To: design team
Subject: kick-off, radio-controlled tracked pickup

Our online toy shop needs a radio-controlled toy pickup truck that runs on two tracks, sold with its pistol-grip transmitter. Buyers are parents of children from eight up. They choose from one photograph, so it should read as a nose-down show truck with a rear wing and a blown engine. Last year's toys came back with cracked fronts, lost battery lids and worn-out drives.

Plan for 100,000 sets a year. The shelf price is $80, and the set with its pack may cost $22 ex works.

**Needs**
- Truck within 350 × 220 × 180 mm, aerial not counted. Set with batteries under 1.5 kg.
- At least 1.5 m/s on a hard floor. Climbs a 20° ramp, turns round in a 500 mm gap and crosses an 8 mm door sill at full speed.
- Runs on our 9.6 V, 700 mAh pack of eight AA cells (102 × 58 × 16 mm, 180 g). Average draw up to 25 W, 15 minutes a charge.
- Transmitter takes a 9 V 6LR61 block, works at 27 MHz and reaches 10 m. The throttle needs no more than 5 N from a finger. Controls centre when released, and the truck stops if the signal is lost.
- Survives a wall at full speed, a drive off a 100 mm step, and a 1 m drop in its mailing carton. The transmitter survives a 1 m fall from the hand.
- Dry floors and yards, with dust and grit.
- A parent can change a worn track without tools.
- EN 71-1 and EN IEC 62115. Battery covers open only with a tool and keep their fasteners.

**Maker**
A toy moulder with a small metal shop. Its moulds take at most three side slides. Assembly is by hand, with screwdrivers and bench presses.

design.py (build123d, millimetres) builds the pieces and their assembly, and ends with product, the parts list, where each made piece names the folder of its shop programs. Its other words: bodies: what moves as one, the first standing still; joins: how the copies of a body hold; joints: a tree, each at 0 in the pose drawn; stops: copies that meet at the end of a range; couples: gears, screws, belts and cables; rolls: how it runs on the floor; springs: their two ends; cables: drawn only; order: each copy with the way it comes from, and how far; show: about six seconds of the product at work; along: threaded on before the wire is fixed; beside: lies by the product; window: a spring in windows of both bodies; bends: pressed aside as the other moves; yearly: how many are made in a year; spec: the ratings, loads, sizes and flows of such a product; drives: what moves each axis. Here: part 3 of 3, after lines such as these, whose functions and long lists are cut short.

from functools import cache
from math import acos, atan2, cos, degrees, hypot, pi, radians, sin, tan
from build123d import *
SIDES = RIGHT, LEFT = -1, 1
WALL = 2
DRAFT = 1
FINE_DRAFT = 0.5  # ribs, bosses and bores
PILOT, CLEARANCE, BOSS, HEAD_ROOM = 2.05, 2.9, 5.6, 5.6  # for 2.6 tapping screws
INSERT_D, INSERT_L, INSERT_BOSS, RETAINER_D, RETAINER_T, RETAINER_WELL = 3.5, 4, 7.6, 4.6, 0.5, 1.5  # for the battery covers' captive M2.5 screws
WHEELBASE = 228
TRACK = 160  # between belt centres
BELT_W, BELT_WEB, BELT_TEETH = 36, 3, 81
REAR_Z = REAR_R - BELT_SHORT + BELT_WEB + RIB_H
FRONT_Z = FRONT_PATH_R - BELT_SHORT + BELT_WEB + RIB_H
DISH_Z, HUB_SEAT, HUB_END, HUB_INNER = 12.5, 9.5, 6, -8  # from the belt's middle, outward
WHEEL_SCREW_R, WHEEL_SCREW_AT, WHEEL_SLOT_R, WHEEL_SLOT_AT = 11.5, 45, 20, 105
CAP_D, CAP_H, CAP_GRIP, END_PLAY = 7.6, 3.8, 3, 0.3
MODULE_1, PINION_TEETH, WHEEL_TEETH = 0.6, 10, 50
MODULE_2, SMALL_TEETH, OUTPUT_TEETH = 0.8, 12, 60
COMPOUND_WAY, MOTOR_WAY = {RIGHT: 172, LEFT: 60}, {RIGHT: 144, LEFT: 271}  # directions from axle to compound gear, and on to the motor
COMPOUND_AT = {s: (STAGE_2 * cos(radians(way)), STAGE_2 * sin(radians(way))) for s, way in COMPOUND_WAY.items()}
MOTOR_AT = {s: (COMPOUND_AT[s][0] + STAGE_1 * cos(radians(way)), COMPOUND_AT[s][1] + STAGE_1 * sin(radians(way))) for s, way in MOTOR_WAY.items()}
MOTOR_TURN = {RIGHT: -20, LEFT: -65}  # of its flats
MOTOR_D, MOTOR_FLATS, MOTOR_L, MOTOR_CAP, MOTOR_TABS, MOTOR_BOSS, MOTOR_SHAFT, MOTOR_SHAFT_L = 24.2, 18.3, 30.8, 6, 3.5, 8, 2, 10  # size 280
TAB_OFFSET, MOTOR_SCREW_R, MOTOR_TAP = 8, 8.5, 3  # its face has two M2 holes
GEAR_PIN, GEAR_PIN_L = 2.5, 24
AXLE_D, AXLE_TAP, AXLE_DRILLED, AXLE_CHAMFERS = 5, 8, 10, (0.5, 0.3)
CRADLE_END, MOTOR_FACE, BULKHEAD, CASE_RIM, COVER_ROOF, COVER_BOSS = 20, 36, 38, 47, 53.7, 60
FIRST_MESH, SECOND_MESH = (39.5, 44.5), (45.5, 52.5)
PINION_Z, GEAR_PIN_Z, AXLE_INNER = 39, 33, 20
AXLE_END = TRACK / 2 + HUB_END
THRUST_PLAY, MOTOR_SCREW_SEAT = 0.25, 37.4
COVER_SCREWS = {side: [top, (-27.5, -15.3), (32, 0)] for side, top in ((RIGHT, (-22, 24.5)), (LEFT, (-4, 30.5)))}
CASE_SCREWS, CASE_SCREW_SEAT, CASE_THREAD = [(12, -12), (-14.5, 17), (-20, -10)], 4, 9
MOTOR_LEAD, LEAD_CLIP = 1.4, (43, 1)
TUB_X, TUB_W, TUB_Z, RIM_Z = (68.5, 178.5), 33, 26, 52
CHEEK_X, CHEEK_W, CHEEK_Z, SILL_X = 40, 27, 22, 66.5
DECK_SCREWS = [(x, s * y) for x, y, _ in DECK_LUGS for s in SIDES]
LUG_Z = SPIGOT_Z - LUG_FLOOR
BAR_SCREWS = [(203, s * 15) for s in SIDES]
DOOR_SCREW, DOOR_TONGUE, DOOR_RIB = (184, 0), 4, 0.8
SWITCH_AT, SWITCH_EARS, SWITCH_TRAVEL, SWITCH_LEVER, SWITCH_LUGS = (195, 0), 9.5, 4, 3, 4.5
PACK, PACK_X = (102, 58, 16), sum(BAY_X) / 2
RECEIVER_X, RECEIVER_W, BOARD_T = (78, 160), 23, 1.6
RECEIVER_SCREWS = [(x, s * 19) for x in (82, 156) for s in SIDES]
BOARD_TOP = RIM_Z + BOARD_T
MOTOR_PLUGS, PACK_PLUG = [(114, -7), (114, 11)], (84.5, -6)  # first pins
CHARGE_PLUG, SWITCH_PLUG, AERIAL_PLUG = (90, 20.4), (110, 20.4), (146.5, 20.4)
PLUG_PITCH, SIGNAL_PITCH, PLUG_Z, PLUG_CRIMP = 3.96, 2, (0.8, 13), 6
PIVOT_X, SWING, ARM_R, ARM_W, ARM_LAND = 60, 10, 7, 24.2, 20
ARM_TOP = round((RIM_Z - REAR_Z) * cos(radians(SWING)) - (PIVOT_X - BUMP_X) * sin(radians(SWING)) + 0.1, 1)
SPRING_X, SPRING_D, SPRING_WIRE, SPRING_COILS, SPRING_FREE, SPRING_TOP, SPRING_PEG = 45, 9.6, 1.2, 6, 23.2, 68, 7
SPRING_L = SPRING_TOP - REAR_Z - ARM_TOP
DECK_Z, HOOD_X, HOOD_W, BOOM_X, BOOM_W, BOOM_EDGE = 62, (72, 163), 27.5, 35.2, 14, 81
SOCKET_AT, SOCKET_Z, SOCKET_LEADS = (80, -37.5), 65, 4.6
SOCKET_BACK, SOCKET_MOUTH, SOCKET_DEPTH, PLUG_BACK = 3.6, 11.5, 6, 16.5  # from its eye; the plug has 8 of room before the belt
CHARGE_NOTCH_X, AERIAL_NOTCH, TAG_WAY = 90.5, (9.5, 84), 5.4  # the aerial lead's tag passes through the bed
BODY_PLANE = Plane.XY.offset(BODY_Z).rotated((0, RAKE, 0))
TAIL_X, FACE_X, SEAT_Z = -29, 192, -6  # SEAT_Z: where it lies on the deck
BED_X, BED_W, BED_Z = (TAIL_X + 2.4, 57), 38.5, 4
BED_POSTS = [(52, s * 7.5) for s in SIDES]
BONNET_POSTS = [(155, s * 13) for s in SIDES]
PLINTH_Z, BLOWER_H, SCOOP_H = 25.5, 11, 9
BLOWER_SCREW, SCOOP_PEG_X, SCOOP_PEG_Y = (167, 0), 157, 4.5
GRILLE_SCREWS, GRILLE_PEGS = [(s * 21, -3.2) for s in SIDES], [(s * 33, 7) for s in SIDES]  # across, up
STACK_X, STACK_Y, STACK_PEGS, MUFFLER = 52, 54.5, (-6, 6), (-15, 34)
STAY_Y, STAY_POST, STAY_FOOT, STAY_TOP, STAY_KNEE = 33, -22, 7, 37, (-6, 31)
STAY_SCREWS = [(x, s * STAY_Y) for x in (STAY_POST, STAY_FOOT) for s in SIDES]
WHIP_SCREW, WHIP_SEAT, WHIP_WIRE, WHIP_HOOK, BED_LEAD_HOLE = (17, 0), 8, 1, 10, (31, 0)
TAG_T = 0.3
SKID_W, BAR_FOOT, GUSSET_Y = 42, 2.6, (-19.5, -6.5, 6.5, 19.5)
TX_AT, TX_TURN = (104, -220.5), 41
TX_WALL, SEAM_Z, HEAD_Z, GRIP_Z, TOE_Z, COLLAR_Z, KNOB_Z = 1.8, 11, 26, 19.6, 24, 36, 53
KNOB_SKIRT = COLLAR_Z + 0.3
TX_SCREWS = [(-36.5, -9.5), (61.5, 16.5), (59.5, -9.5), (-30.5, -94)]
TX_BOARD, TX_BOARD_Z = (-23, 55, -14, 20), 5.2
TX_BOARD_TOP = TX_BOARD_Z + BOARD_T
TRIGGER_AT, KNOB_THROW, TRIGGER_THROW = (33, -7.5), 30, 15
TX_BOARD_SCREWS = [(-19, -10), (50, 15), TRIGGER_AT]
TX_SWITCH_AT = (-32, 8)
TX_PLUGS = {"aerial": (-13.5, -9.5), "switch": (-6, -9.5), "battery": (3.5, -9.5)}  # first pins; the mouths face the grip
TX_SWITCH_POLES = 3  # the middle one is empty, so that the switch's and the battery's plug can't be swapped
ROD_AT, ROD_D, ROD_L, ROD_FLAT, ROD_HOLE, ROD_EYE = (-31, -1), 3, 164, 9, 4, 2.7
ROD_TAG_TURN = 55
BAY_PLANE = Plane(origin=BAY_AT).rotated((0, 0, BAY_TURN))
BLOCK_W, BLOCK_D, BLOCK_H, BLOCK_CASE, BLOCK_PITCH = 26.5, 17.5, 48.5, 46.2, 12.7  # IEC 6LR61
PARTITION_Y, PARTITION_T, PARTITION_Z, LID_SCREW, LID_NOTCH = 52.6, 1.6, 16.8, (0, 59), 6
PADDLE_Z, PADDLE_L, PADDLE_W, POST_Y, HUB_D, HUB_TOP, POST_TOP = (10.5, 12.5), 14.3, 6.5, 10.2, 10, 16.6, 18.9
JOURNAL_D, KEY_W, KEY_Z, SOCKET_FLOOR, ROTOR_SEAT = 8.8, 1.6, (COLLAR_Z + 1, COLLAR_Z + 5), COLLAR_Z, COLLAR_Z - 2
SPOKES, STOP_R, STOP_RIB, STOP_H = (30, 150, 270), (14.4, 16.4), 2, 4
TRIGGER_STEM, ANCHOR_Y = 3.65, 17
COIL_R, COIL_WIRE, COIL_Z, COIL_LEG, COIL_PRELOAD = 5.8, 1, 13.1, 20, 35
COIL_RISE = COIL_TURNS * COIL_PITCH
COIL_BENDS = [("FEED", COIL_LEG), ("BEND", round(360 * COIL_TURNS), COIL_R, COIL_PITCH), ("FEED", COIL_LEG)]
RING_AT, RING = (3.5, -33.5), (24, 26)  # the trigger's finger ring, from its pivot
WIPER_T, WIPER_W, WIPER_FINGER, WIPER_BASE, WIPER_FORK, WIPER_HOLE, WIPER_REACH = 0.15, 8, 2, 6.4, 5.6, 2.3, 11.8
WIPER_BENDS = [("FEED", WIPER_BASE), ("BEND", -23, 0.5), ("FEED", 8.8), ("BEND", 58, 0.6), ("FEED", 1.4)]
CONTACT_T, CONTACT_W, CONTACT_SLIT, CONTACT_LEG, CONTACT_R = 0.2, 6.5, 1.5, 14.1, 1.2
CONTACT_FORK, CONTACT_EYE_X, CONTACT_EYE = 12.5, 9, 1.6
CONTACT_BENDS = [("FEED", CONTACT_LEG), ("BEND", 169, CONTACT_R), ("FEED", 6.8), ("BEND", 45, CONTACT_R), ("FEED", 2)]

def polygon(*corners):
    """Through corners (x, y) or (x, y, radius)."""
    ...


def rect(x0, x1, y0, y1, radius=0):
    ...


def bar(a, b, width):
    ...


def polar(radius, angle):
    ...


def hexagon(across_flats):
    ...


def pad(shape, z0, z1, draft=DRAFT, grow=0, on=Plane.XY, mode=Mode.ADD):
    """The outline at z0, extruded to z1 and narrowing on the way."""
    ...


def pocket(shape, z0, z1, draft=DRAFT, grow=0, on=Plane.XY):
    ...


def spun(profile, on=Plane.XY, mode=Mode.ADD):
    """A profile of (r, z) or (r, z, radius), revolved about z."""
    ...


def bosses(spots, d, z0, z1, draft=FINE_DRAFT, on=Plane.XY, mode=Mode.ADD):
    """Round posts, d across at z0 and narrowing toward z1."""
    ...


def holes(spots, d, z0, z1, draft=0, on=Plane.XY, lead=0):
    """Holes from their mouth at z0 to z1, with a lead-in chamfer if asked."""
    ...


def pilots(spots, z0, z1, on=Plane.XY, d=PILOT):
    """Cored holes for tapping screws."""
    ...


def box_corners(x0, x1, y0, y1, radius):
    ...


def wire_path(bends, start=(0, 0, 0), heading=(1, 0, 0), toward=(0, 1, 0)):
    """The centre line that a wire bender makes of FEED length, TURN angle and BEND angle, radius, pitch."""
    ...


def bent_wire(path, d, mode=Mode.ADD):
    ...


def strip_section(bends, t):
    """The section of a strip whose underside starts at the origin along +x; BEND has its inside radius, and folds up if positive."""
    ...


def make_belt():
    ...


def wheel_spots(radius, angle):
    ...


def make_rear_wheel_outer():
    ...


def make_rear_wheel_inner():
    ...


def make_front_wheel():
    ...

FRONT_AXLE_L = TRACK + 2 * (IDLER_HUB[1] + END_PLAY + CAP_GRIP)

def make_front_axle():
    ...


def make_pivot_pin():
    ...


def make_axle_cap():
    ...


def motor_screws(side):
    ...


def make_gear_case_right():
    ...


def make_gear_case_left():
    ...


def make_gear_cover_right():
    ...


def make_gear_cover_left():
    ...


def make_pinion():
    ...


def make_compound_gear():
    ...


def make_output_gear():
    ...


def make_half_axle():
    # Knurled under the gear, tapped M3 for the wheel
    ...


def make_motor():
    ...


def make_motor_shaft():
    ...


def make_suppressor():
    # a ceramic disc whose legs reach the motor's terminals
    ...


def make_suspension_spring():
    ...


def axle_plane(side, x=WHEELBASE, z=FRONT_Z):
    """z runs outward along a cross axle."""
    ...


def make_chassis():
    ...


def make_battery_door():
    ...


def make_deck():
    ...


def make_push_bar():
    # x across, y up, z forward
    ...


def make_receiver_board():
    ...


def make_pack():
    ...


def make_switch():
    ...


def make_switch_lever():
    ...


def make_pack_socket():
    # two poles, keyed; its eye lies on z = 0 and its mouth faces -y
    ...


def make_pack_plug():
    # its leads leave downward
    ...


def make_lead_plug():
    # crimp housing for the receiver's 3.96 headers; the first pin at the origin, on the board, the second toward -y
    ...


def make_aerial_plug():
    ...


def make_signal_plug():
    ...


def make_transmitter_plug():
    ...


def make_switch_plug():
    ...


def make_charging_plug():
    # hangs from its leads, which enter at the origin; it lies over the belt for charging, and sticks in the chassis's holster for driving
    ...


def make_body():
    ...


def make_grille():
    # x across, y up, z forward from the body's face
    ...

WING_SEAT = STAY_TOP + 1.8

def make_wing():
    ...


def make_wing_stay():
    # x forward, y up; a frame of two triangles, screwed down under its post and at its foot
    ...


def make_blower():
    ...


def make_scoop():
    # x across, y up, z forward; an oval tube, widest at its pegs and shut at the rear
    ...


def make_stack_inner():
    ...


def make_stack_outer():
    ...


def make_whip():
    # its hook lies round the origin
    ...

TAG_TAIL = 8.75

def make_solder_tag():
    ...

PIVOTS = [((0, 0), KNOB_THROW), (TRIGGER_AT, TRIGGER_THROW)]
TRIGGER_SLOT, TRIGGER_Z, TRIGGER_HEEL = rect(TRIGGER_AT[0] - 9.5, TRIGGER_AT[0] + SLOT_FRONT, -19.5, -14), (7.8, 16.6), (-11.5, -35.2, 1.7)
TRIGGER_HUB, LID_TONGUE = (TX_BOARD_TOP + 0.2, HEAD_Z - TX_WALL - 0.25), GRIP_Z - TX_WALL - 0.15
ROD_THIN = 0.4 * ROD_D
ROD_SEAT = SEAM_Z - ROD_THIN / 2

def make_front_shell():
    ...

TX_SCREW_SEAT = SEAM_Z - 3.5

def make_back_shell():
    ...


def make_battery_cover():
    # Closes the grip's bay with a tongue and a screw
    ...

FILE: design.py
def make_steering_wheel():
    low, spokes = KNOB_SKIRT, KNOB_Z - 2.6
    with BuildPart() as wheel:
        spun([(17.1, low), (18.9, low), (18.4, KNOB_Z, 2), (14.8, KNOB_Z, 1.2), (14.4, spokes), (0, spokes + 0.6), (0, SOCKET_FLOOR), (BOSS / 2, SOCKET_FLOOR), (BOSS / 2 + 0.3, spokes - TX_WALL),
              (16.7, spokes - TX_WALL + 0.6)])
        flute = pad(rect(18, 19.5, -1.2, 1.2, 0.7), low, KNOB_Z - 3, 1.2, mode=Mode.PRIVATE)
        with PolarLocations(0, 24):
            add(flute)
        for spoke in SPOKES:
            window = polygon((5.8, 0, 5), (9.2, -10.2, 0.8), (15.6, 0, 13), (9.2, 10.2, 0.8))
            pocket(window, spokes + 1, spokes - 3, 0, on=Plane.XY.rotated((0, 0, spoke + 60)))
            rib = rect(STOP_R[0] - 0.4, 17.6, -STOP_RIB / 2, STOP_RIB / 2)  # end stop
            pad(rib, spokes - 0.5, low, FINE_DRAFT, (spokes - 0.5 - low) * tan(radians(FINE_DRAFT)), Plane.XY.rotated((0, 0, spoke)))
        pad(rect(-KEY_W / 2, KEY_W / 2, -4.4, 4.4), spokes - 1, KEY_Z[0], FINE_DRAFT, 0.12)  # key
        pilots([(0, 0)], SOCKET_FLOOR, spokes - 1.6)
    return wheel.part


def paddle():
    """The arm of rotor and trigger, along +y: the wiper is screwed under it, and its tab lies between the spring's legs."""
    low, high = PADDLE_Z
    pad(rect(-PADDLE_W, PADDLE_W, -4, PADDLE_L, 1), high, low, 0)
    half = COIL_R - COIL_WIRE / 2
    pad(rect(-half, half, POST_Y - 0.9, POST_Y + 0.9, 0.6), high, POST_TOP, FINE_DRAFT)
    bosses([(0, POST_Y)], 4.6, high, POST_TOP)
    holes([(0, POST_Y)], 1.75, low, low + 7.2, FINE_DRAFT)
    pad(rect(WIPER_BASE / 2 + 0.15, WIPER_BASE / 2 + 2.15, -3, PADDLE_L - 0.3), low, low - 2.8)  # stiffens the arm and keeps the wiper square


def make_rotor():
    with BuildPart() as rotor:
        paddle()
        bosses([(0, 0)], HUB_D, PADDLE_Z[1], HUB_TOP)
        bosses([(0, 0)], HUB_D, PADDLE_Z[1], PADDLE_Z[0])
        bosses([(0, 0)], JOURNAL_D, HUB_TOP, KEY_Z[1])
        holes([(0, 0)], BOSS + 0.5, KEY_Z[1], SOCKET_FLOOR, DRAFT)
        pocket(rect(-KEY_W / 2, KEY_W / 2, -5, 5), KEY_Z[1], KEY_Z[0] - 0.2, grow=0.12)  # keyway for the wheel
        holes([(0, 0)], HEAD_ROOM, PADDLE_Z[0], ROTOR_SEAT, FINE_DRAFT)
        holes([(0, 0)], CLEARANCE, ROTOR_SEAT, SOCKET_FLOOR)
    return rotor.part


def make_trigger():
    (x, y), (wide, high), middle = RING_AT, RING, PADDLE_Z[1]
    ring = rect(x - wide / 2, x + wide / 2, y - high / 2, y + high / 2, 10.5)
    with BuildPart() as trigger:
        paddle()
        pad(polygon((-4, -2), (-4.9, -13.5), (-12, -22), (-12, y - 3, 1), (x - 8, y - 3), (x + 1, y + high / 2 - 1), (3.5, -12), (4, -2)), middle, PADDLE_Z[0], 0)  # web
        for z, hub in zip(TRIGGER_Z, TRIGGER_HUB):
            pad(ring, middle, z)
            for a, b in (((-3.5, -7), (-4, -14.2)), ((-3.8, -13.8), (-11.1, -22.4)), ((-10.9, -21.8), (-10.9, y - 2.6)),
                         ((TRIGGER_STEM - 1.05, -7), (TRIGGER_STEM - 1.05, -12)), ((2.5, -11.6), (x, y + high / 2 - 1))):
                pad(bar(a, b, 2.1), middle, z)  # edge ribs
            bosses([(0, 0)], HUB_D, middle, hub)
            bosses([TRIGGER_HEEL[:2]], 2 * TRIGGER_HEEL[2], middle, z, DRAFT)
        pad(polygon((-4.2, -2), (-4.6, -9), (3.7, -9), (4.2, -2)), middle, TRIGGER_Z[0])  # neck
        for z in TRIGGER_Z:
            pocket(ring, z, middle, grow=-2)
        holes([(0, 0)], BOSS + 0.2, *TRIGGER_HUB[::-1], FINE_DRAFT, lead=0.3)
    return trigger.part


def make_centring_spring():
    with BuildPart() as spring:
        bent_wire(wire_path(COIL_BENDS, **COIL_START), COIL_WIRE)
    return spring.part


COIL_START = dict(start=(-COIL_R, COIL_LEG, 0), heading=(0, -1, 0), toward=(1, 0, 0))


# Where its two fingers touch the board: radius and angle from the pivot
WIPER_TIPS = [(hypot(WIPER_REACH, y), degrees(atan2(y, -WIPER_REACH))) for y in (POST_Y + s * (WIPER_W - WIPER_FINGER) / 2 for s in SIDES)]


def make_wiper():
    # x along its fingers; they fold down to the board
    with BuildPart() as wiper:
        extrude(Plane.XZ * strip_section(WIPER_BENDS, WIPER_T), WIPER_W / 2, both=True)
        pocket(rect(WIPER_FORK, 20, WIPER_FINGER - WIPER_W / 2, WIPER_W / 2 - WIPER_FINGER, 0.4), 1, -5, 0)
        holes([(WIPER_BASE / 2, 0)], WIPER_HOLE, 1, -1)
    return wiper.part


def make_contact():
    # x along its back leg, which lies against the partition; the forked leaf folds down into the bay
    with BuildPart() as contact:
        extrude(Plane.XZ * strip_section(CONTACT_BENDS, CONTACT_T), CONTACT_W / 2, both=True)
        pocket(rect(CONTACT_FORK, CONTACT_LEG + 3, -CONTACT_SLIT / 2, CONTACT_SLIT / 2), -1, 6, 0)
        holes([(CONTACT_EYE_X, 0)], CONTACT_EYE, 1, -1)  # eye for the lead
    return contact.part


def make_rod_aerial():
    # along y, with the hole of its flattened foot at the origin
    foot, flat = -ROD_HOLE, ROD_FLAT - ROD_HOLE
    upright = Plane((0, 0, 0), (1, 0, 0), (0, 1, 0))
    with BuildPart() as rod:
        pad(rect(-0.98 * ROD_D, 0.98 * ROD_D, foot, flat), -ROD_THIN / 2, ROD_THIN / 2, 0)
        spun([(0, flat + 1.2 * ROD_D), (ROD_D / 2, flat + 1.2 * ROD_D), (ROD_D / 2, foot + ROD_L - 0.5), (ROD_D / 2 - 0.5, foot + ROD_L), (0, foot + ROD_L)], upright)
        loft([Face(upright.offset(flat) * rect(-0.98 * ROD_D, 0.98 * ROD_D, -ROD_THIN / 2, ROD_THIN / 2)()), Face(Wire.make_circle(ROD_D / 2, upright.offset(flat + 1.2 * ROD_D)))])
        holes([(0, 0)], ROD_EYE, 1, -1)
    return rod.part


def make_transmitter_board():
    with BuildPart() as board:
        pad(rect(*TX_BOARD), 0, BOARD_T, 0)
        holes(TX_BOARD_SCREWS, CLEARANCE, 0, BOARD_T)
    return board.part


def make_block_battery():
    with BuildPart() as battery:
        pad(rect(-BLOCK_W / 2, BLOCK_W / 2, -BLOCK_D / 2, BLOCK_D / 2, 2.2), 0, BLOCK_CASE, 0)
        bosses([(BLOCK_PITCH / 2, 0)], 5.8, BLOCK_CASE, BLOCK_H, 0)  # plus
        pad(hexagon(7.4), BLOCK_CASE, BLOCK_H, 0, on=Plane((-BLOCK_PITCH / 2, 0, 0)))  # minus
        holes([(-BLOCK_PITCH / 2, 0)], 6, BLOCK_H, BLOCK_CASE)
    return battery.part


# Standard parts
@cache
def make_screw(d, length):
    """Pan head with a cross recess; 2.2 and 2.6 are tapping screws, the others metric."""
    head, high = {2: (4, 1.6), 2.2: (4.2, 1.83), 2.5: (5, 2.1), 2.6: (4.9, 2.16), 3: (5.6, 2.4)}[d]
    point, tip = (0.12 * d, 0.38 * d) if d in (2, 2.5, 3) else (0.8 * d, 0.1 * d)
    with BuildPart() as screw:
        spun([(0, -length), (tip, -length), (d / 2, point - length), (d / 2, 0), (head / 2, 0), (head / 2, high / 2), (head / 3, high), (0, high)])
        for w, h in ((0.55 * d, 0.12 * d), (0.12 * d, 0.55 * d)):
            pocket(rect(-w, w, -h, h), high, high * 0.4, 0)
    return screw.part


def make_insert():
    with BuildPart() as insert:
        spun(box_corners(1.25, INSERT_D / 2, -INSERT_L, 0, 0))
    return insert.part


def make_retainer():
    # grips the screw's thread, so that the screw stays in its cover
    with BuildPart() as washer:
        spun(box_corners(1.25, RETAINER_D / 2, 0, RETAINER_T, 0))
    return washer.part


def make_gear_pin():
    with BuildPart() as pin:
        bosses([(0, 0)], GEAR_PIN, 0, GEAR_PIN_L, 0)
        chamfer(pin.edges().filter_by(GeomType.CIRCLE), 0.25)
    return pin.part


# Places
BODY = BODY_PLANE.location
TX = Pos(*TX_AT) * Rot(0, 0, TX_TURN)
BAY = TX * BAY_PLANE.location
MODULE = axle_plane(RIGHT, 0, REAR_Z).location
UPWARD = Rot(180, 0, 0)  # a screw that is driven from below
NOSE_SWITCH = Plane((*SWITCH_AT, TUB_Z + WALL), (0, 1, 0), (0, 0, -1)).location
TX_SWITCH = TX * Plane((*TX_SWITCH_AT, HEAD_Z - TX_WALL), (0, 1, 0), (0, 0, 1)).location
TX_PIVOTS = [TX * Pos(*at) for at, _ in PIVOTS]
WIPER_SEAT = PADDLE_Z[0] - WIPER_T
COVER_FACES = [Pos(*DOOR_SCREW, TUB_Z) * UPWARD, BAY * Pos(*LID_SCREW, GRIP_Z)]  # where the battery covers lie at their screws; z points out
TX_PLUG_Z = TX_BOARD_TOP + 3.3
TX_HEADERS = {lead: TX * Pos(x, y - 0.55, TX_PLUG_Z) * Rot(90, 0, 0) for lead, (x, y) in TX_PLUGS.items()}
CHARGER_AT = (96, -(TRACK + BELT_W) / 2 - 5, 62)


def meshed(way, angle, teeth, other_teeth):
    """The angle of a gear that lies that way from one standing at angle."""
    return way + 180 + (180 + (way - angle) * teeth) / other_teeth


COMPOUND_ANGLE = {s: meshed(COMPOUND_WAY[s], 0, OUTPUT_TEETH, SMALL_TEETH) for s in SIDES}
PINION_ANGLE = {s: meshed(MOTOR_WAY[s], COMPOUND_ANGLE[s], WHEEL_TEETH, PINION_TEETH) for s in SIDES}


def on_shaft(side, at, out, angle=0):
    """On a shaft of the drive module, so far out from the centre plane."""
    return axle_plane(side, at[0], REAR_Z + at[1]).location * Pos(0, 0, out) * Rot(0, 0, -side * angle)


if __name__ == "__main__":
    belt, outer, inner, idler, cap = make_belt(), make_rear_wheel_outer(), make_rear_wheel_inner(), make_front_wheel(), make_axle_cap()
    motor, shaft, pinion, compound, output, axle = make_motor(), make_motor_shaft(), make_pinion(), make_compound_gear(), make_output_gear(), make_half_axle()
    stay, tag, switch, lever, wiper, coil, contact = make_wing_stay(), make_solder_tag(), make_switch(), make_switch_lever(), make_wiper(), make_centring_spring(), make_contact()
    screw, long_screw, suppressor, gear_pin, lead_plug = make_screw(2.6, 8), make_screw(2.6, 12), make_suppressor(), make_gear_pin(), make_lead_plug()
    assembly = Compound(children=[
        make_chassis(),  # Chassis-1
        make_deck(),  # Deck-1
        make_battery_door(),  # Battery door-1
        Plane.YZ.location * make_push_bar(),  # Push bar-1
        Pos(0, 0, RIM_Z) * make_receiver_board(),  # Receiver board-1
        Pos(PACK_X, 0, TUB_Z + DOOR_RIB) * make_pack(),  # Battery pack-1
        Pos(*SOCKET_AT, SOCKET_Z) * make_pack_socket(),  # Pack socket-1
        Pos(*SOCKET_AT, SOCKET_Z) * make_pack_plug(),  # Pack plug-1
        Pos(*CHARGER_AT) * make_charging_plug(),  # Charging plug-1
        *[Pos(*at, BOARD_TOP) * lead_plug for at in (*MOTOR_PLUGS, PACK_PLUG)],  # Lead plug
        *[Pos(*at, BOARD_TOP) * make_signal_plug() for at in (SWITCH_PLUG, CHARGE_PLUG)],  # Signal plug
        Pos(*AERIAL_PLUG, BOARD_TOP) * make_aerial_plug(),  # Aerial plug-1
        *[place * switch for place in (NOSE_SWITCH, TX_SWITCH)],  # Switch
        *[place * lever for place in (NOSE_SWITCH, TX_SWITCH)],  # Switch lever
        *[place * Pos(s * SWITCH_EARS, 0, wall) * make_screw(2, 4) for place, wall in ((NOSE_SWITCH, WALL), (TX_SWITCH, TX_WALL)) for s in SIDES],  # Switch screw
        *[Pos(*at, RIM_Z + BOARD_T) * screw for at in RECEIVER_SCREWS],  # Board screw
        *[Pos(*at, LUG_Z) * UPWARD * long_screw for at in DECK_SCREWS],  # Deck screw
        *[Pos(*at, RIM_Z + BAR_FOOT - 0.15) * screw for at in BAR_SCREWS],  # Bar screw
        COVER_FACES[0] * Pos(0, 0, WALL) * make_screw(2.5, 8),  # Door screw-1
        *[face * Pos(0, 0, -RETAINER_WELL) * make_insert() for face in COVER_FACES],  # Insert
        *[face * Pos(0, 0, -RETAINER_WELL) * make_retainer() for face in COVER_FACES],  # Screw retainer
        Pos(*SOCKET_AT, SOCKET_Z + WALL) * screw,  # Socket screw-1

        axle_plane(1).location * make_front_axle(),  # Front axle-1
        axle_plane(1, PIVOT_X, REAR_Z).location * make_pivot_pin(),  # Pivot pin-1
        *[axle_plane(s).offset(FRONT_AXLE_L / 2 - CAP_GRIP).location * cap for s in SIDES],  # Axle cap
        *[axle_plane(s, PIVOT_X, REAR_Z).offset(CHEEK_W).location * cap for s in SIDES],  # Axle cap
        *[axle_plane(s).offset(TRACK / 2).location * idler for s in SIDES],  # Front wheel
        *[Pos(0, s * TRACK / 2) * MODULE * belt for s in SIDES],  # Belt
        Pos(SPRING_X, 0, SPRING_TOP - SPRING_L) * make_suspension_spring(),  # Suspension spring-1

        MODULE * make_gear_case_right(),  # Gear case right-1
        MODULE * make_gear_case_left(),  # Gear case left-1
        MODULE * make_gear_cover_right(),  # Gear cover right-1
        MODULE * make_gear_cover_left(),  # Gear cover left-1
        *[on_shaft(RIGHT, at, CASE_SCREW_SEAT) * long_screw for at in CASE_SCREWS],  # Case screw
        *[on_shaft(s, at, CASE_RIM + WALL) * screw for s in SIDES for at in COVER_SCREWS[s]],  # Cover screw
        *[on_shaft(s, at, MOTOR_SCREW_SEAT) * make_screw(2, 4) for s in SIDES for at in motor_screws(s)],  # Motor screw
        *[on_shaft(s, MOTOR_AT[s], MOTOR_FACE, MOTOR_TURN[s]) * motor for s in SIDES],  # Motor
        *[on_shaft(s, MOTOR_AT[s], MOTOR_FACE) * shaft for s in SIDES],  # Motor shaft
        *[on_shaft(RIGHT, MOTOR_AT[s], s * (MOTOR_L + 1.6 - MOTOR_FACE), MOTOR_TURN[s]) * suppressor for s in SIDES],  # Suppressor
        *[on_shaft(s, MOTOR_AT[s], PINION_Z, PINION_ANGLE[s]) * pinion for s in SIDES],  # Pinion
        *[on_shaft(s, COMPOUND_AT[s], GEAR_PIN_Z) * gear_pin for s in SIDES],  # Gear pin
        *[on_shaft(s, COMPOUND_AT[s], 0, COMPOUND_ANGLE[s]) * compound for s in SIDES],  # Compound gear
        *[on_shaft(s, (0, 0), 0) * output for s in SIDES],  # Output gear
        *[on_shaft(s, (0, 0), 0) * axle for s in SIDES],  # Half axle
        *[on_shaft(s, (0, 0), TRACK / 2) * outer for s in SIDES],  # Rear wheel outer
        *[on_shaft(s, (0, 0), TRACK / 2) * inner for s in SIDES],  # Rear wheel inner
        *[on_shaft(s, (0, 0), TRACK / 2 + DISH_Z) * Pos(*at) * screw for s in SIDES for at in wheel_spots(WHEEL_SCREW_R, WHEEL_SCREW_AT)],  # Wheel screw
        *[on_shaft(s, (0, 0), TRACK / 2 + HUB_SEAT) * make_screw(3, 10) for s in SIDES],  # Hub screw

        BODY * make_body(),  # Body-1
        BODY * Plane.YZ.offset(FACE_X).location * make_grille(),  # Grille-1
        BODY * make_wing(),  # Wing-1
        *[BODY * Pos(0, s * STAY_Y) * Rot(90, 0, 0) * stay for s in SIDES],  # Wing stay
        BODY * Pos(0, 0, PLINTH_Z) * make_blower(),  # Blower-1
        BODY * Plane.YZ.location * Pos(0, PLINTH_Z + BLOWER_H + SCOOP_H / 2) * make_scoop(),  # Scoop-1
        BODY * Pos(STACK_X, STACK_Y) * Rot(90, 0, 0) * make_stack_inner(),  # Stack inner-1
        BODY * Pos(STACK_X, STACK_Y) * Rot(90, 0, 0) * make_stack_outer(),  # Stack outer-1
        BODY * Pos(*WHIP_SCREW, WHIP_SEAT + TAG_T) * make_whip(),  # Whip aerial-1
        BODY * Pos(*WHIP_SCREW, WHIP_SEAT) * tag,  # Solder tag-1
        BODY * Pos(*WHIP_SCREW, WHIP_SEAT + TAG_T + WHIP_WIRE) * screw,  # Aerial screw-1
        *[BODY * Pos(*at, SEAT_Z - WALL) * UPWARD * screw for at in BED_POSTS + BONNET_POSTS],  # Body screw
        *[BODY * Plane.YZ.offset(FACE_X - WALL).location * Pos(*at) * UPWARD * screw for at in GRILLE_SCREWS],  # Grille screw
        *[BODY * Pos(*at, BED_Z - WALL) * UPWARD * screw for at in STAY_SCREWS],  # Stay screw
        *[BODY * Pos(STAY_POST, s * STAY_Y, WING_SEAT) * screw for s in SIDES],  # Wing screw
        BODY * Pos(*BLOWER_SCREW, PLINTH_Z - 4) * UPWARD * long_screw,  # Blower screw-1

        TX * make_front_shell(),  # Front shell-1
        TX * make_back_shell(),  # Back shell-1
        BAY * make_battery_cover(),  # Battery cover-1
        BAY * Plane((0, 0, TX_WALL + BLOCK_D / 2), (1, 0, 0), (0, 1, 0)).location * make_block_battery(),  # Block battery-1

        *[BAY * Plane((s * BLOCK_PITCH / 2, PARTITION_Y, TX_WALL), (0, 0, 1), (0, -1, 0)).location * contact for s in SIDES],  # Contact
        TX * make_steering_wheel(),  # Steering wheel-1
        TX * make_rotor(),  # Rotor-1
        TX_PIVOTS[1] * make_trigger(),  # Trigger-1
        *[place * Pos(WIPER_BASE / 2, POST_Y, WIPER_SEAT) * Rot(0, 0, 180) * wiper for place in TX_PIVOTS],  # Wiper
        *[place * Pos(0, POST_Y, WIPER_SEAT) * UPWARD * make_screw(2.2, 6.5) for place in TX_PIVOTS],  # Wiper screw
        *[place * Pos(0, 0, COIL_Z) * coil for place in TX_PIVOTS],  # Centring spring
        TX * Pos(0, 0, ROTOR_SEAT) * UPWARD * long_screw,  # Rotor screw-1
        TX * Pos(0, 0, TX_BOARD_Z) * make_transmitter_board(),  # Transmitter board-1
        *[TX * Pos(*at, TX_BOARD_Z) * UPWARD * screw for at in TX_BOARD_SCREWS],  # Board screw
        *[TX_HEADERS[lead] * make_transmitter_plug() for lead in ("aerial", "battery")],  # Transmitter plug
        TX_HEADERS["switch"] * make_switch_plug(),  # Switch plug-1
        TX * Pos(*ROD_AT, SEAM_Z) * make_rod_aerial(),  # Rod aerial-1
        TX * Pos(*ROD_AT, ROD_SEAT + ROD_THIN) * Rot(0, 0, ROD_TAG_TURN) * tag,  # Solder tag-2
        TX * Pos(*ROD_AT, ROD_SEAT + ROD_THIN + TAG_T) * screw,  # Aerial screw-2
        *[TX * Pos(*at, TX_SCREW_SEAT) * UPWARD * screw for at in TX_SCREWS],  # Shell screw
        COVER_FACES[1] * Pos(0, 0, TX_WALL) * make_screw(2.5, 8),  # Lid screw-1
    ])


def copies(name, *numbers):
    return [f"{name}-{n}" for n in numbers]


def point(place, x=0, y=0, z=0):
    return [round(v, 3) for v in (place * Pos(x, y, z)).position]


def way(place, x, y, z):
    return [round(b - a, 4) for a, b in zip(place.position, (place * Pos(x, y, z)).position)]


def made(material, finish, *names, **more):
    return {name: {"folder": name.lower().replace(" ", "_"), "material": material, "finish": finish, **more} for name in names}


def bought(name, what, **more):
    return {name: {"bought": what, **more}}


def put(names, direction=None, travel=20, **more):
    return {"put": [names] if isinstance(names, str) else names, **({"from": list(direction), "travel": travel} if direction else {}), **more}


def group(name, *steps):
    return {"group": name, "steps": list(steps)}


def cable(d, colour, *stations):
    """Through stations (body, point); it leaves the first and meets the last along the nearest leg."""
    spots = [Vector(at) for _, at in stations]
    legs = [(b - a).normalized() for a, b in zip(spots, spots[1:])]
    ways = [legs[0], *[(a + b).normalized() for a, b in zip(legs, legs[1:])], legs[-1]]
    return {"d": d, "finish": f"{colour} plastic", "through": [[body, [round(v, 2) for v in at], [round(v, 3) for v in to]] for (body, _), at, to in zip(stations, spots, ways)]}


def fixed(place, *spots):
    return [("chassis", point(place, *at)) for at in spots]


BLACK, CREAM, YELLOW = "#1d1d20 plastic", "#ecdcae plastic", "#f4c81a plastic"
MOTOR_NAME = "small brushed DC motor 280, 9.6 V, 15000 rpm, 25 mN m and 4.5 A stalled, built-in PTC 2 A, knurled 2 mm shaft, two M2 holes"
SWITCH_NAME = "panel slide switch SPDT, 6 A 30 V DC, 4 mm travel, M2 ears 19 apart"
SMALL_PLUG_NAME = "two-pole keyed crimp plug, 2.0 pitch, 2 A"
CONNECTOR_NAME = "two-pole keyed battery connector, 10 A, latching"
SHORT_SCREWS = ["Board", "Bar", "Socket", "Cover", "Aerial", "Body", "Grille", "Stay", "Wing", "Shell"]
LONG_SCREWS = ["Deck", "Case", "Rotor", "Blower"]
HANDS = [(1, "right", RIGHT), (2, "left", LEFT)]  # copy number, name, side
UP, DOWN, BODY_UP, BODY_DOWN, WORLD = (0, 0, 1), (0, 0, -1), way(BODY, 0, 0, 1), way(BODY, 0, 0, -1), Location()


def into_plug(x, y):
    """Straight down into a lead plug, to its crimp contact."""
    return [(x, y, 69), (x, y, 65), (x, y, BOARD_TOP + PLUG_CRIMP)]


def motor_lead(side, plug, pole):
    """From a motor's terminal through the hollow arm, with a slack loop over the pivot, to its plug."""
    tab = Vector(MOTOR_AT[side]) + Vector(polar(TAB_OFFSET if pole else -TAB_OFFSET, MOTOR_TURN[side]))
    y = side * (2.7 if pole else 0.9)
    if side == RIGHT:
        round_pads = [*([(-26, 7)] if pole else [(-48, 23), (-38, 23.5), (-27, 12)]), (-8, 1), (14, -3.5), (30, -2)]
    else:
        round_pads = [(30, -1)] if pole else [(17, 17.5), (24.5, 12), (30, 4)]
    run = [(tab.X, tab.Y, side * (2.4 if pole else 2)), *[(x, up, y) for x, up in [*round_pads, (37, 0.6), LEAD_CLIP, (47, 1.6), (52, 6), (53.5, ARM_TOP + 2)]]]
    end = plug[1] - pole * PLUG_PITCH
    return cable(MOTOR_LEAD, "red" if pole == 0 else "blue", *[("drive module", (x, across, REAR_Z + up)) for x, up, across in run],
                 *fixed(WORLD, (58, y, 62), (70, y, 69), (90, y, 73), (plug[0] - 6, end, 74.5), *into_plug(plug[0], end)))


def pack_leads(pole, colour):
    """From the pack to its plug, and from the socket to the board; plus is the front pole of both."""
    s, (x, y) = SIDES[1 - pole], SOCKET_AT
    side, low, grip = -PACK[1] / 2, TUB_Z + 7.5, y - (SOCKET_MOUTH + PLUG_BACK) / 2
    end, near = (PACK_PLUG[0], PACK_PLUG[1] - pole * PLUG_PITCH), x + s * SOCKET_LEADS
    return [cable(1.8, colour, *fixed(WORLD, (x + 1.5 * s, side, low), (x + 1.5 * s, -42, low), (x + 3 * s, grip + 0.5, 46), (x + 3 * s, grip, SOCKET_Z - 7))),
            cable(1.8, colour, *fixed(WORLD, (near, y - SOCKET_BACK, SOCKET_Z - 5.5), (near, -35, 55.6), (near, -29, 55.2), (near + 1 + 2 * pole, -23, 61),
                                      (end[0] - 2 * pole, end[1] - 7, 76 - 2 * pole), *into_plug(*end)))]


def charging_lead(pole, colour):
    """From the board through its grip in the deck's rim; it is just long enough to reach the holster."""
    s, x, (start, y), z = SIDES[pole], CHARGE_NOTCH_X, CHARGE_PLUG, RIM_Z + 0.7 + 1.4 * pole
    start += pole * SIGNAL_PITCH
    return cable(1.3, colour, *fixed(WORLD, *into_plug(start, y)[::-1], (start + 4, y - 8, 72), (97 + s, -4, 66), (93 + s, -20, 60), (x, -27.5, z + 0.2), (x, -32, z), (x, -38, z),
                                     (x + 0.5, -50, 56 + 2 * pole), (91.5 + s, -59, 65), (92.5 + s, -70, 67.5), (94.5 + s, -94, 67.5),
                                     (CHARGER_AT[0] + s, CHARGER_AT[1] + 1, 66), (CHARGER_AT[0] + s, *CHARGER_AT[1:])))


def switch_lead(pole):
    """From the middle lug, and from the one that the lever joins to it at the end of its travel."""
    lug, y, plug = SWITCH_LUGS * pole, 2 * pole, SWITCH_PLUG[0] + pole * SIGNAL_PITCH
    return cable(1, "red", *fixed(WORLD, (SWITCH_AT[0], lug, TUB_Z + 12), (SWITCH_AT[0] - 3, lug, 45), (184, y, 49), (174, y, 49.2), (164, y, 54), (155, y, 63), (135, y + 8, 66),
                                 (plug + 8, 18 - y, 73), *into_plug(plug, SWITCH_PLUG[1])))


def aerial_lead():
    """Down through the bed and into its notch in the boom; its loop under the deck lets it be plugged in with the top lifted off."""
    y, z = AERIAL_NOTCH
    return cable(1, "white", *fixed(BODY, (WHIP_SCREW[0] + TAG_TAIL, 0, WHIP_SEAT + TAG_T), (BED_LEAD_HOLE[0] - 1.2, 0, 7), (*BED_LEAD_HOLE, 2), (BED_LEAD_HOLE[0] - 1, 4, -3)),
                 *fixed(WORLD, (29.5, y - 1, z + 4), (BOOM_X - 1, y, z), (BOOM_X + 5, y, z), (50, y + 0.8, 79), (72, y, 78), (110, 2, 76), (140, -12, 70), (146, -20, 67), (134, -22, 66),
                        (124, -10, 69), (126, 6, 72), (AERIAL_PLUG[0] - 8, 18, 72), *into_plug(*AERIAL_PLUG)[1:]))


def transmitter_lead(colour, start, loop, plug, pole):
    """Through a loop that lets the shells lie side by side, and into its plug."""
    x, y = TX_PLUGS[plug][0] + pole * SIGNAL_PITCH, TX_PLUGS[plug][1]
    return cable(1, colour, *start, *fixed(TX, *loop, (x, y - 12, TX_PLUG_Z), (x, y - PLUG_CRIMP, TX_PLUG_Z)))


def from_contact(side):
    x, z = side * BLOCK_PITCH / 2, TX_WALL + CONTACT_EYE_X
    return fixed(BAY, (x, PARTITION_Y, z), (x, PARTITION_Y + 3.5, z - 0.5))


def from_switch(pole):
    return fixed(TX, (TX_SWITCH_AT[0], TX_SWITCH_AT[1] + pole * SWITCH_LUGS, HEAD_Z - TX_WALL - 9.5))


def drive_side(n, hand, s):
    out = (0, s, 0)
    return [group(f"{hand} output", put(f"Output gear-{n}"), put(f"Half axle-{n}", (0, -s, 0), 50)),
            put(f"Gear pin-{n}", out, 30), put(f"Compound gear-{n}", out, 25),
            put(f"@{hand} output", out, 45), put(f"Gear cover {hand}-1", out, 50), put(copies("Cover screw", 3 * n - 2, 3 * n - 1, 3 * n), out, 25)]


def case_half(n, hand, s):
    x, z = polar(1, MOTOR_TURN[s] - 90)
    motor = group(f"{hand} motor", put([f"Motor-{n}", f"Motor shaft-{n}"]), put(f"Pinion-{n}", (0, s, 0), 12), put(f"Suppressor-{n}", (round(x, 3), 0, round(z, 3)), 15))
    return [motor, group(f"{hand} case", put(f"Gear case {hand}-1"), put(f"@{hand} motor", (0, -s, 0), 50), put(copies("Motor screw", 2 * n - 1, 2 * n), (0, s, 0), 15))]


def wheel_side(n, hand, s):
    out = (0, s, 0)
    return [group(f"{hand} wheel", put(f"Rear wheel inner-{n}"), put(f"Rear wheel outer-{n}", out, 25), put(copies("Wheel screw", 3 * n - 2, 3 * n - 1, 3 * n), out, 20)),
            put(f"@{hand} wheel", out, 30), put(f"Hub screw-{n}", out, 20), put(f"Front wheel-{n}", out, 40), put(f"Axle cap-{n}", out, 10), put(f"Belt-{n}", in_place="wound")]


product = {
    "name": "Radio-controlled tracked toy pickup",
    "yearly": 100000,
    "pieces": {
        **made("ABS", BLACK, "Body", "Chassis", "Deck", "Battery door", "Wing", "Wing stay"),
        **made("ABS", BLACK, "Front shell", "Back shell", "Battery cover", "Steering wheel", "Rotor", "Trigger"),
        **made("ABS", YELLOW, "Blower", "Scoop", "Stack inner", "Stack outer"),
        **made("ABS", CREAM, "Rear wheel outer", "Rear wheel inner"),
        **made("ABS", "chrome", "Grille"),
        **made("PP", BLACK, "Push bar"),
        **made("PA6-GF30", BLACK, "Gear case right", "Gear case left", "Gear cover right", "Gear cover left"),
        **made("PA6", "#e8e2cf plastic", "Compound gear"),
        **made("acetal (POM)", "white plastic", "Output gear"),
        **made("acetal (POM)", CREAM, "Front wheel"),
        **made("rubber NR", "black rubber", "Belt"),
        **made("brass C360", "brass", "Pinion"),
        **made("cold-heading steel C10C", "zinc steel", "Half axle", threads=[{"male": False, "d": 3, "pitch": 0.5, "from": [0, 0, AXLE_END], "to": [0, 0, AXLE_END - AXLE_TAP]}]),
        **made("steel C45", "zinc steel", "Pivot pin"),
        **made("spring steel", "zinc steel", "Front axle"),
        **made("stainless steel 304", "stainless steel", "Suspension spring"),
        **made("spring steel", "blackened steel", "Centring spring", flexible=True),
        **made("spring steel", "blackened steel", "Whip aerial"),
        **made("brass C260", "nickel", "Rod aerial"),
        **made("phosphor bronze", "nickel", "Wiper", flexible=True),
        **made("spring steel", "nickel", "Contact", flexible=True),
        **made("FR4", "green plastic", "Receiver board", "Transmitter board"),
        **bought("Motor", MOTOR_NAME, material="steel", finish="zinc steel", grams=41.5,
                 threads=[{"male": False, "d": 2, "pitch": 0.4, "from": [s * MOTOR_SCREW_R, 0, 0], "to": [s * MOTOR_SCREW_R, 0, -MOTOR_TAP]} for s in SIDES]),
        **bought("Motor shaft", MOTOR_NAME, material="steel", finish="steel", grams=0.3),
        **bought("Suppressor", "ceramic disc capacitor 100 nF 50 V", material="ceramic, tinned copper", finish="#c8792b plastic", grams=0.2),
        **bought("Battery pack", "NiCd battery pack 9.6 V 700 mAh, 8 AA cells, with thermal cut-out and leads", material="cells in shrink sleeve", finish="#2b62b0 plastic", grams=180),
        **bought("Pack socket", CONNECTOR_NAME, material="PA6", finish=CREAM, grams=2),
        **bought("Pack plug", CONNECTOR_NAME, material="PA6", finish=CREAM, grams=2),
        **bought("Charging plug", "two-pole keyed charging plug on a lead, 5 A", material="PA6", finish=CREAM, grams=3),
        **bought("Lead plug", "two-pole keyed crimp plug, 3.96 pitch, 10 A", material="PA6", finish="white plastic", grams=0.6),
        **{f"{name} plug": {"bought": SMALL_PLUG_NAME, "material": "PA6", "finish": "white plastic", "grams": 0.1} for name in ("Aerial", "Signal", "Transmitter")},
        **bought("Switch plug", "three-pole keyed crimp plug, 2.0 pitch, 2 A", material="PA6", finish="white plastic", grams=0.15),
        **bought("Block battery", "9 V battery 6LR61 alkaline, 0.55 Ah", material="steel case with cells", finish="grey paint", grams=46),
        **bought("Switch", SWITCH_NAME, material="zinc steel", finish="zinc steel", grams=2,
                 threads=[{"male": False, "d": 2, "pitch": 0.4, "from": [s * SWITCH_EARS, 0, 0], "to": [s * SWITCH_EARS, 0, -2.4]} for s in SIDES]),
        **bought("Switch lever", SWITCH_NAME, material="pom", finish=BLACK, grams=0.1),
        **bought("Axle cap", "push-on axle cap 4 mm, domed, steel", material="spring steel", finish="chrome", grams=0.4),
        **bought("Solder tag", "solder tag M2.5, straight", material="brass, tinned", finish="tinned", grams=0.08),
        **bought("Gear pin", f"ISO2338 {GEAR_PIN}x{GEAR_PIN_L}"),
        **bought("Insert", "INSERT M2.5x4"),
        **bought("Screw retainer", "push-on retaining washer for M2.5 screws, nylon", material="PA6", finish="white plastic", grams=0.01),
        **{f"{name} screw": {"bought": "ISO7045 M2.5x8", "finish": "blackened steel"} for name in ("Door", "Lid")},
        **{f"{name} screw": {"bought": "TAPPING 2.6x8", "finish": "blackened steel"} for name in SHORT_SCREWS},
        **bought("Wheel screw", "TAPPING 2.6x8"),
        **{f"{name} screw": {"bought": "TAPPING 2.6x12", "finish": "blackened steel"} for name in LONG_SCREWS},
        **bought("Wiper screw", "TAPPING 2.2x6.5"),
        **bought("Switch screw", "ISO7045 M2x4", finish="blackened steel"),
        **bought("Motor screw", "ISO7045 M2x4"),
        **bought("Hub screw", "ISO7045 M3x10"),
    },
    "bodies": {
        "chassis": ["Chassis-1"],
        "drive module": ["Gear case right-1", "Gear case left-1", "Gear cover right-1", "Gear cover left-1", *copies("Case screw", 1, 2, 3), *copies("Cover screw", *range(1, 7)),
                         *copies("Motor screw", 1, 2, 3, 4), *[f"{name}-{n}" for name in ("Motor", "Suppressor", "Gear pin") for n in (1, 2)]],
        **{f"{hand} sprocket": [f"{name}-{n}" for name in ("Output gear", "Half axle", "Rear wheel outer", "Rear wheel inner", "Hub screw")] + copies("Wheel screw", 3 * n - 2, 3 * n - 1, 3 * n)
           for n, hand, _ in HANDS},
        **{f"{hand} compound": [f"Compound gear-{n}"] for n, hand, _ in HANDS},
        **{f"{hand} armature": [f"Motor shaft-{n}", f"Pinion-{n}"] for n, hand, _ in HANDS},
        **{f"{hand} idler": [f"Front wheel-{n}"] for n, hand, _ in HANDS},
        "truck switch": ["Switch lever-1"],
        "transmitter switch": ["Switch lever-2"],
        "steering": ["Steering wheel-1", "Rotor-1", "Rotor screw-1", "Wiper-1", "Wiper screw-1"],
        "trigger": ["Trigger-1", "Wiper-2", "Wiper screw-2"],
    },
    "joins": [
        *[[f"{a}-{n}", f"{b}-{n}", how] for a, b, how in (("Pinion", "Motor shaft", "press"), ("Half axle", "Output gear", "press"), ("Suppressor", "Motor", "solder")) for n in (1, 2)],
        *[[cap, "Front axle-1", "press"] for cap in copies("Axle cap", 1, 2)],
        *[[cap, "Pivot pin-1", "press"] for cap in copies("Axle cap", 3, 4)],
        ["Scoop-1", "Blower-1", "glue"], ["Stack outer-1", "Stack inner-1", "glue"], ["Stack inner-1", "Body-1", "glue"],
        ["Insert-1", "Chassis-1", "press"], ["Insert-2", "Front shell-1", "press"],  # set hot
        *[[f"Hub screw-{n}", f"Half axle-{n}", "glue"] for n in (1, 2)],  # thread locker
    ],
    "joints": [
        {"name": "suspension", "type": "hinge", "on": "chassis", "moves": "drive module", "at": [PIVOT_X, 0, REAR_Z], "axis": [0, 1, 0], "range": [0, SWING]},
        *[{"name": f"{hand} {name}", "type": "hinge", "on": "drive module", "moves": f"{hand} {body}", "at": point(on_shaft(s, at, out)), "axis": [0, 1, 0]} for _, hand, s in HANDS
          for name, body, at, out in (("drive", "sprocket", (0, 0), COVER_ROOF), ("compound", "compound", COMPOUND_AT[s], FIRST_MESH[1]), ("motor", "armature", MOTOR_AT[s], MOTOR_FACE))],
        *[{"name": f"{hand} idler", "type": "hinge", "on": "chassis", "moves": f"{hand} idler", "at": [WHEELBASE, s * TRACK / 2, FRONT_Z], "axis": [0, 1, 0]} for _, hand, s in HANDS],
        *[{"name": name, "type": "slide", "on": "chassis", "moves": name, "at": point(place), "axis": way(place, 1, 0, 0), "range": [0, SWITCH_TRAVEL]}
          for name, place in (("truck switch", NOSE_SWITCH), ("transmitter switch", TX_SWITCH))],
        *[{"name": name, "type": "hinge", "on": "chassis", "moves": name, "at": point(place, z=HUB_TOP), "axis": [0, 0, 1], "range": [-throw, throw]}
          for name, place, (_, throw) in zip(("steering", "trigger"), TX_PIVOTS, PIVOTS)],
    ],
    "stops": [
        {"joint": "suspension", "at": 0, "between": ["Gear case right-1", "Chassis-1"]},
        {"joint": "suspension", "at": SWING, "between": ["Gear case right-1", "Deck-1"]},
        *[{"joint": name, "at": s * throw, "between": [arm, "Front shell-1"]} for name, arm, (_, throw) in zip(("steering", "trigger"), ("Steering wheel-1", "Trigger-1"), PIVOTS) for s in SIDES],
        *[{"joint": name, "at": at, "between": [f"Switch lever-{n}", f"Switch-{n}"]} for n, name in ((1, "truck switch"), (2, "transmitter switch")) for at in (0, SWITCH_TRAVEL)],
    ],
    "couples": [couple for n, hand, _ in HANDS for couple in (
        {"follows": f"{hand} compound", "drive": f"{hand} drive", "ratio": -OUTPUT_TEETH / SMALL_TEETH, "between": [f"Compound gear-{n}", f"Output gear-{n}"]},
        {"follows": f"{hand} motor", "drive": f"{hand} compound", "ratio": -WHEEL_TEETH / PINION_TEETH, "between": [f"Pinion-{n}", f"Compound gear-{n}"]},
        {"follows": f"{hand} idler", "drive": f"{hand} drive", "between": [f"Front wheel-{n}", f"Rear wheel outer-{n}"], "belt": f"Belt-{n}"})],
    # 5 mN m at 12,000 rpm and 25 stalled, through 25 to 1 at 80%
    "drives": [{"joint": f"{hand} drive", "by": [f"Motor-{n}", f"Motor shaft-{n}"], "rated": 0.1, "peak": 0.5, "speed": 2880} for n, hand, _ in HANDS],
    "rolls": {"along": [1, 0, 0], "wheels": [[f"{hand} {joint}", f"{wheel}-{n}"] for n, hand, _ in HANDS for joint, wheel in (("drive", "Rear wheel outer"), ("idler", "Front wheel"))]},
    "springs": [
        {"copy": "Suspension spring-1", "from": ["drive module", [SPRING_X, 0, SPRING_TOP - SPRING_L]], "to": ["chassis", [SPRING_X, 0, SPRING_TOP]]},
        *[{"copy": f"Centring spring-{n}", "from": ["chassis", point(place, -COIL_R, ANCHOR_Y, COIL_Z)], "to": [name, point(place, COIL_R, POST_Y, COIL_Z + COIL_RISE)], "window": True}
          for n, name, place in zip((1, 2), ("steering", "trigger"), TX_PIVOTS)],
    ],
    "bends": [[f"Belt-{n}", f"Rear wheel {half}-{n}"] for n in (1, 2) for half in ("inner", "outer")],
    "beside": ["Back shell-1"],
    # Rails
    #   9.6 V, 2 A running: pack, plug and socket, receiver board J1, resettable fuse, main transistor Q14, both bridges
    #     Two stalled motors draw 7.6 A for the few seconds until the fuse trips; it holds 3 A and trips at 5.1. A motor is braked before it is reversed
    #   5.1 V, 10 mA: zener from the switched rail, for detector, amplifier and decoder
    #   charging, 0.2 A: hanging plug, J6, blocking diode, fuse, pack; the lead is dead when it is off the charger
    #   9 V, 25 mA: transmitter's block battery, contacts, transmitter board J1, slide switch on the outer poles of J2
    # Loads and inputs
    #   right motor: bridge Q1 to Q4, plug J3, red and blue lead through the arm; left motor: bridge Q5 to Q8, plug J4, likewise
    #   whip aerial: white lead to plug J5; rod aerial: white lead to the transmitter board's J3
    #   wheel and trigger: wipers on the transmitter board's pads
    #   nose switch: plug J2, 1 mA for the main transistor's gate; it cuts both drives
    "cables": [
        *[motor_lead(s, plug, pole) for s, plug in zip(SIDES, MOTOR_PLUGS) for pole in (0, 1)],
        *pack_leads(0, "red"), *pack_leads(1, "black"), charging_lead(0, "red"), charging_lead(1, "black"), switch_lead(0), switch_lead(1), aerial_lead(),
        transmitter_lead("red", from_contact(1), [(-4, -31, 5), (-13, -29, 3.5), (-18, -24, 3.5), (-12, -21, 3.5), (-2, -22, 3.5), (1, -30, 4.5), (4, -30, 9)], "battery", 0),
        transmitter_lead("black", from_contact(-1), [(-18, -31, 7), (-20, -25, 5.5), (-13, -22, 5.5), (-4, -27, 6), (1, -36, 4), (6.5, -37, 5), (7, -29, 9)], "battery", 1),
        *[transmitter_lead("red", from_switch(pole), [(-27 + pole, 6 + 4.5 * pole, 16), (-25.5 + pole, -4, 17), (-24.5 + pole, -13, 15.5), (-17, -20 + pole, 14.5),
                                                      (-10.5 + 3.5 * pole, -25 + pole, 14), (-6.5 + 4 * pole, -26, 11.5)], "switch", pole * (TX_SWITCH_POLES - 1)) for pole in (0, 1)],
        transmitter_lead("white", fixed(TX, Vector(*ROD_AT, ROD_SEAT + ROD_THIN) + Vector(polar(TAG_TAIL, ROD_TAG_TURN))),
                         [(-25.5, 11, 10), (-28, 18, 5), (-35, 17, 4), (-35, 8, 4), (-26, 3, 4), (-25.5, -6, 7), (-25, -14, 10), (-20, -20, 10), (-17, -25.5, 10)], "aerial", 0),
    ],
    "order": [
        put("Chassis-1"), put("Insert-1", DOWN, 10),
        put(["Switch-1", "Switch lever-1"], UP, 35), put(copies("Switch screw", 1, 2), DOWN, 10),
        put("Receiver board-1", UP), put(copies("Board screw", 1, 2, 3, 4), UP),
        put("Pack socket-1", UP), put("Socket screw-1", UP), put("Push bar-1", UP, 30), put(copies("Bar screw", 1, 2), UP),
        *case_half(*HANDS[0]), *case_half(*HANDS[1]),
        group("drive module", put("@left case"), put("@right case", (0, -1, 0), 20), put(copies("Case screw", 1, 2, 3), (0, -1, 0), 55),
              *drive_side(*HANDS[0]), *drive_side(*HANDS[1])),
        put("@drive module", UP, 50), put("Pivot pin-1", (0, 1, 0), 65), put("Axle cap-3", (0, -1, 0), 10), put("Axle cap-4", (0, 1, 0), 10),
        put("Suspension spring-1", UP), put(copies("Lead plug", 1, 2, 3), UP), put(copies("Signal plug", 1, 2), UP), put("Charging plug-1", (0, -1, 0), 10),
        group("blower", put("Blower-1"), put("Scoop-1", BODY_UP)),
        group("stack", put("Stack inner-1"), put("Stack outer-1", (0, 1, 0), 10)),
        group("top", put("Body-1"), put("Grille-1", way(BODY, 1, 0, 0)), put(copies("Grille screw", 1, 2), way(BODY, -1, 0, 0), 12), put("@blower", BODY_UP), put("Blower screw-1", BODY_DOWN, 45),
              put("@stack", (0, 1, 0), 10), put(copies("Wing stay", 1, 2), BODY_UP, 25), put(copies("Stay screw", 1, 2, 3, 4), BODY_DOWN, 30), put("Wing-1", BODY_UP), put(copies("Wing screw", 1, 2), BODY_UP),
              put("Solder tag-1", BODY_UP, 25), put("Whip aerial-1", BODY_UP, 50), put("Aerial screw-1", BODY_UP, 25), put("Deck-1", BODY_DOWN, 30), put(copies("Body screw", 1, 2, 3, 4), BODY_DOWN, 50)),
        put("Aerial plug-1", UP), put("@top", UP, 50), put(copies("Deck screw", *range(1, 7)), DOWN, 35),
        put("Front axle-1", (0, 1, 0), 175), *wheel_side(*HANDS[0]), *wheel_side(*HANDS[1]),
        put("Battery pack-1", DOWN, 25), put("Pack plug-1", path=[[0, -SOCKET_DEPTH - 1, 0], [0, 0, 25]]),
        put("Screw retainer-1", DOWN, 10), put("Battery door-1", path=[[DOOR_TONGUE + 0.5, 0, 0], [0, 0, -15]]), put("Door screw-1", DOWN, 12),
        *[group(name, put(arm), put(f"Wiper-{n}", DOWN, 10), put(f"Wiper screw-{n}", DOWN, 12), put(f"Centring spring-{n}", UP, 25))
          for n, name, arm in ((1, "rotor", "Rotor-1"), (2, "trigger", "Trigger-1"))],
        group("front", put("Front shell-1"), put("Insert-2", UP, 10), put(["Switch-2", "Switch lever-2"], DOWN, 25), put(copies("Switch screw", 3, 4), UP, 10),
              put("@rotor", DOWN, 35), put("Steering wheel-1", UP, 10), put("Rotor screw-1", DOWN, 45), put("@trigger", DOWN, 25),
              put("Transmitter board-1", DOWN, 10), put(copies("Board screw", 5, 6, 7), DOWN, 12),
              put([*copies("Transmitter plug", 1, 2), "Switch plug-1"], path=[way(TX, 0, -4, 0), [0, 0, -10]])),
        group("transmitter", put("Back shell-1"), put(copies("Contact", 1, 2), UP, 20),
              put("Rod aerial-1", UP, 10), put("Solder tag-2", UP, 10), put("Aerial screw-2", UP, 15),
              put("@front", UP, 20), put(copies("Shell screw", 1, 2, 3, 4), DOWN), put("Block battery-1", UP, 25),
              put("Screw retainer-2", UP, 10), put("Battery cover-1", path=[way(BAY, 0, 2.4, 0), [0, 0, 15]]), put("Lid screw-1", UP, 15)),
        put("@transmitter", UP, 60),
    ],
    "show": [
        {"move": {"truck switch": SWITCH_TRAVEL, "transmitter switch": SWITCH_TRAVEL}, "seconds": 0.4},
        {"move": {"trigger": -TRIGGER_THROW}, "seconds": 0.4},
        {"move": {"roll": 260, "suspension": 2}, "seconds": 1.6},
        {"move": {"roll": 320, "steering": KNOB_THROW, "suspension": 0}, "seconds": 0.6},
        {"move": {"roll": 350, "steering": -KNOB_THROW}, "seconds": 0.6},
        {"move": {"steering": 0, "trigger": TRIGGER_THROW}, "seconds": 0.5},
        {"move": {"roll": 0}, "seconds": 1.8},
        {"move": {"trigger": 0}, "seconds": 0.3},
    ],
    "spec": {"grams": 1200, "volts": 9.6, "watts": 25, "run_hours": 0.25},
}
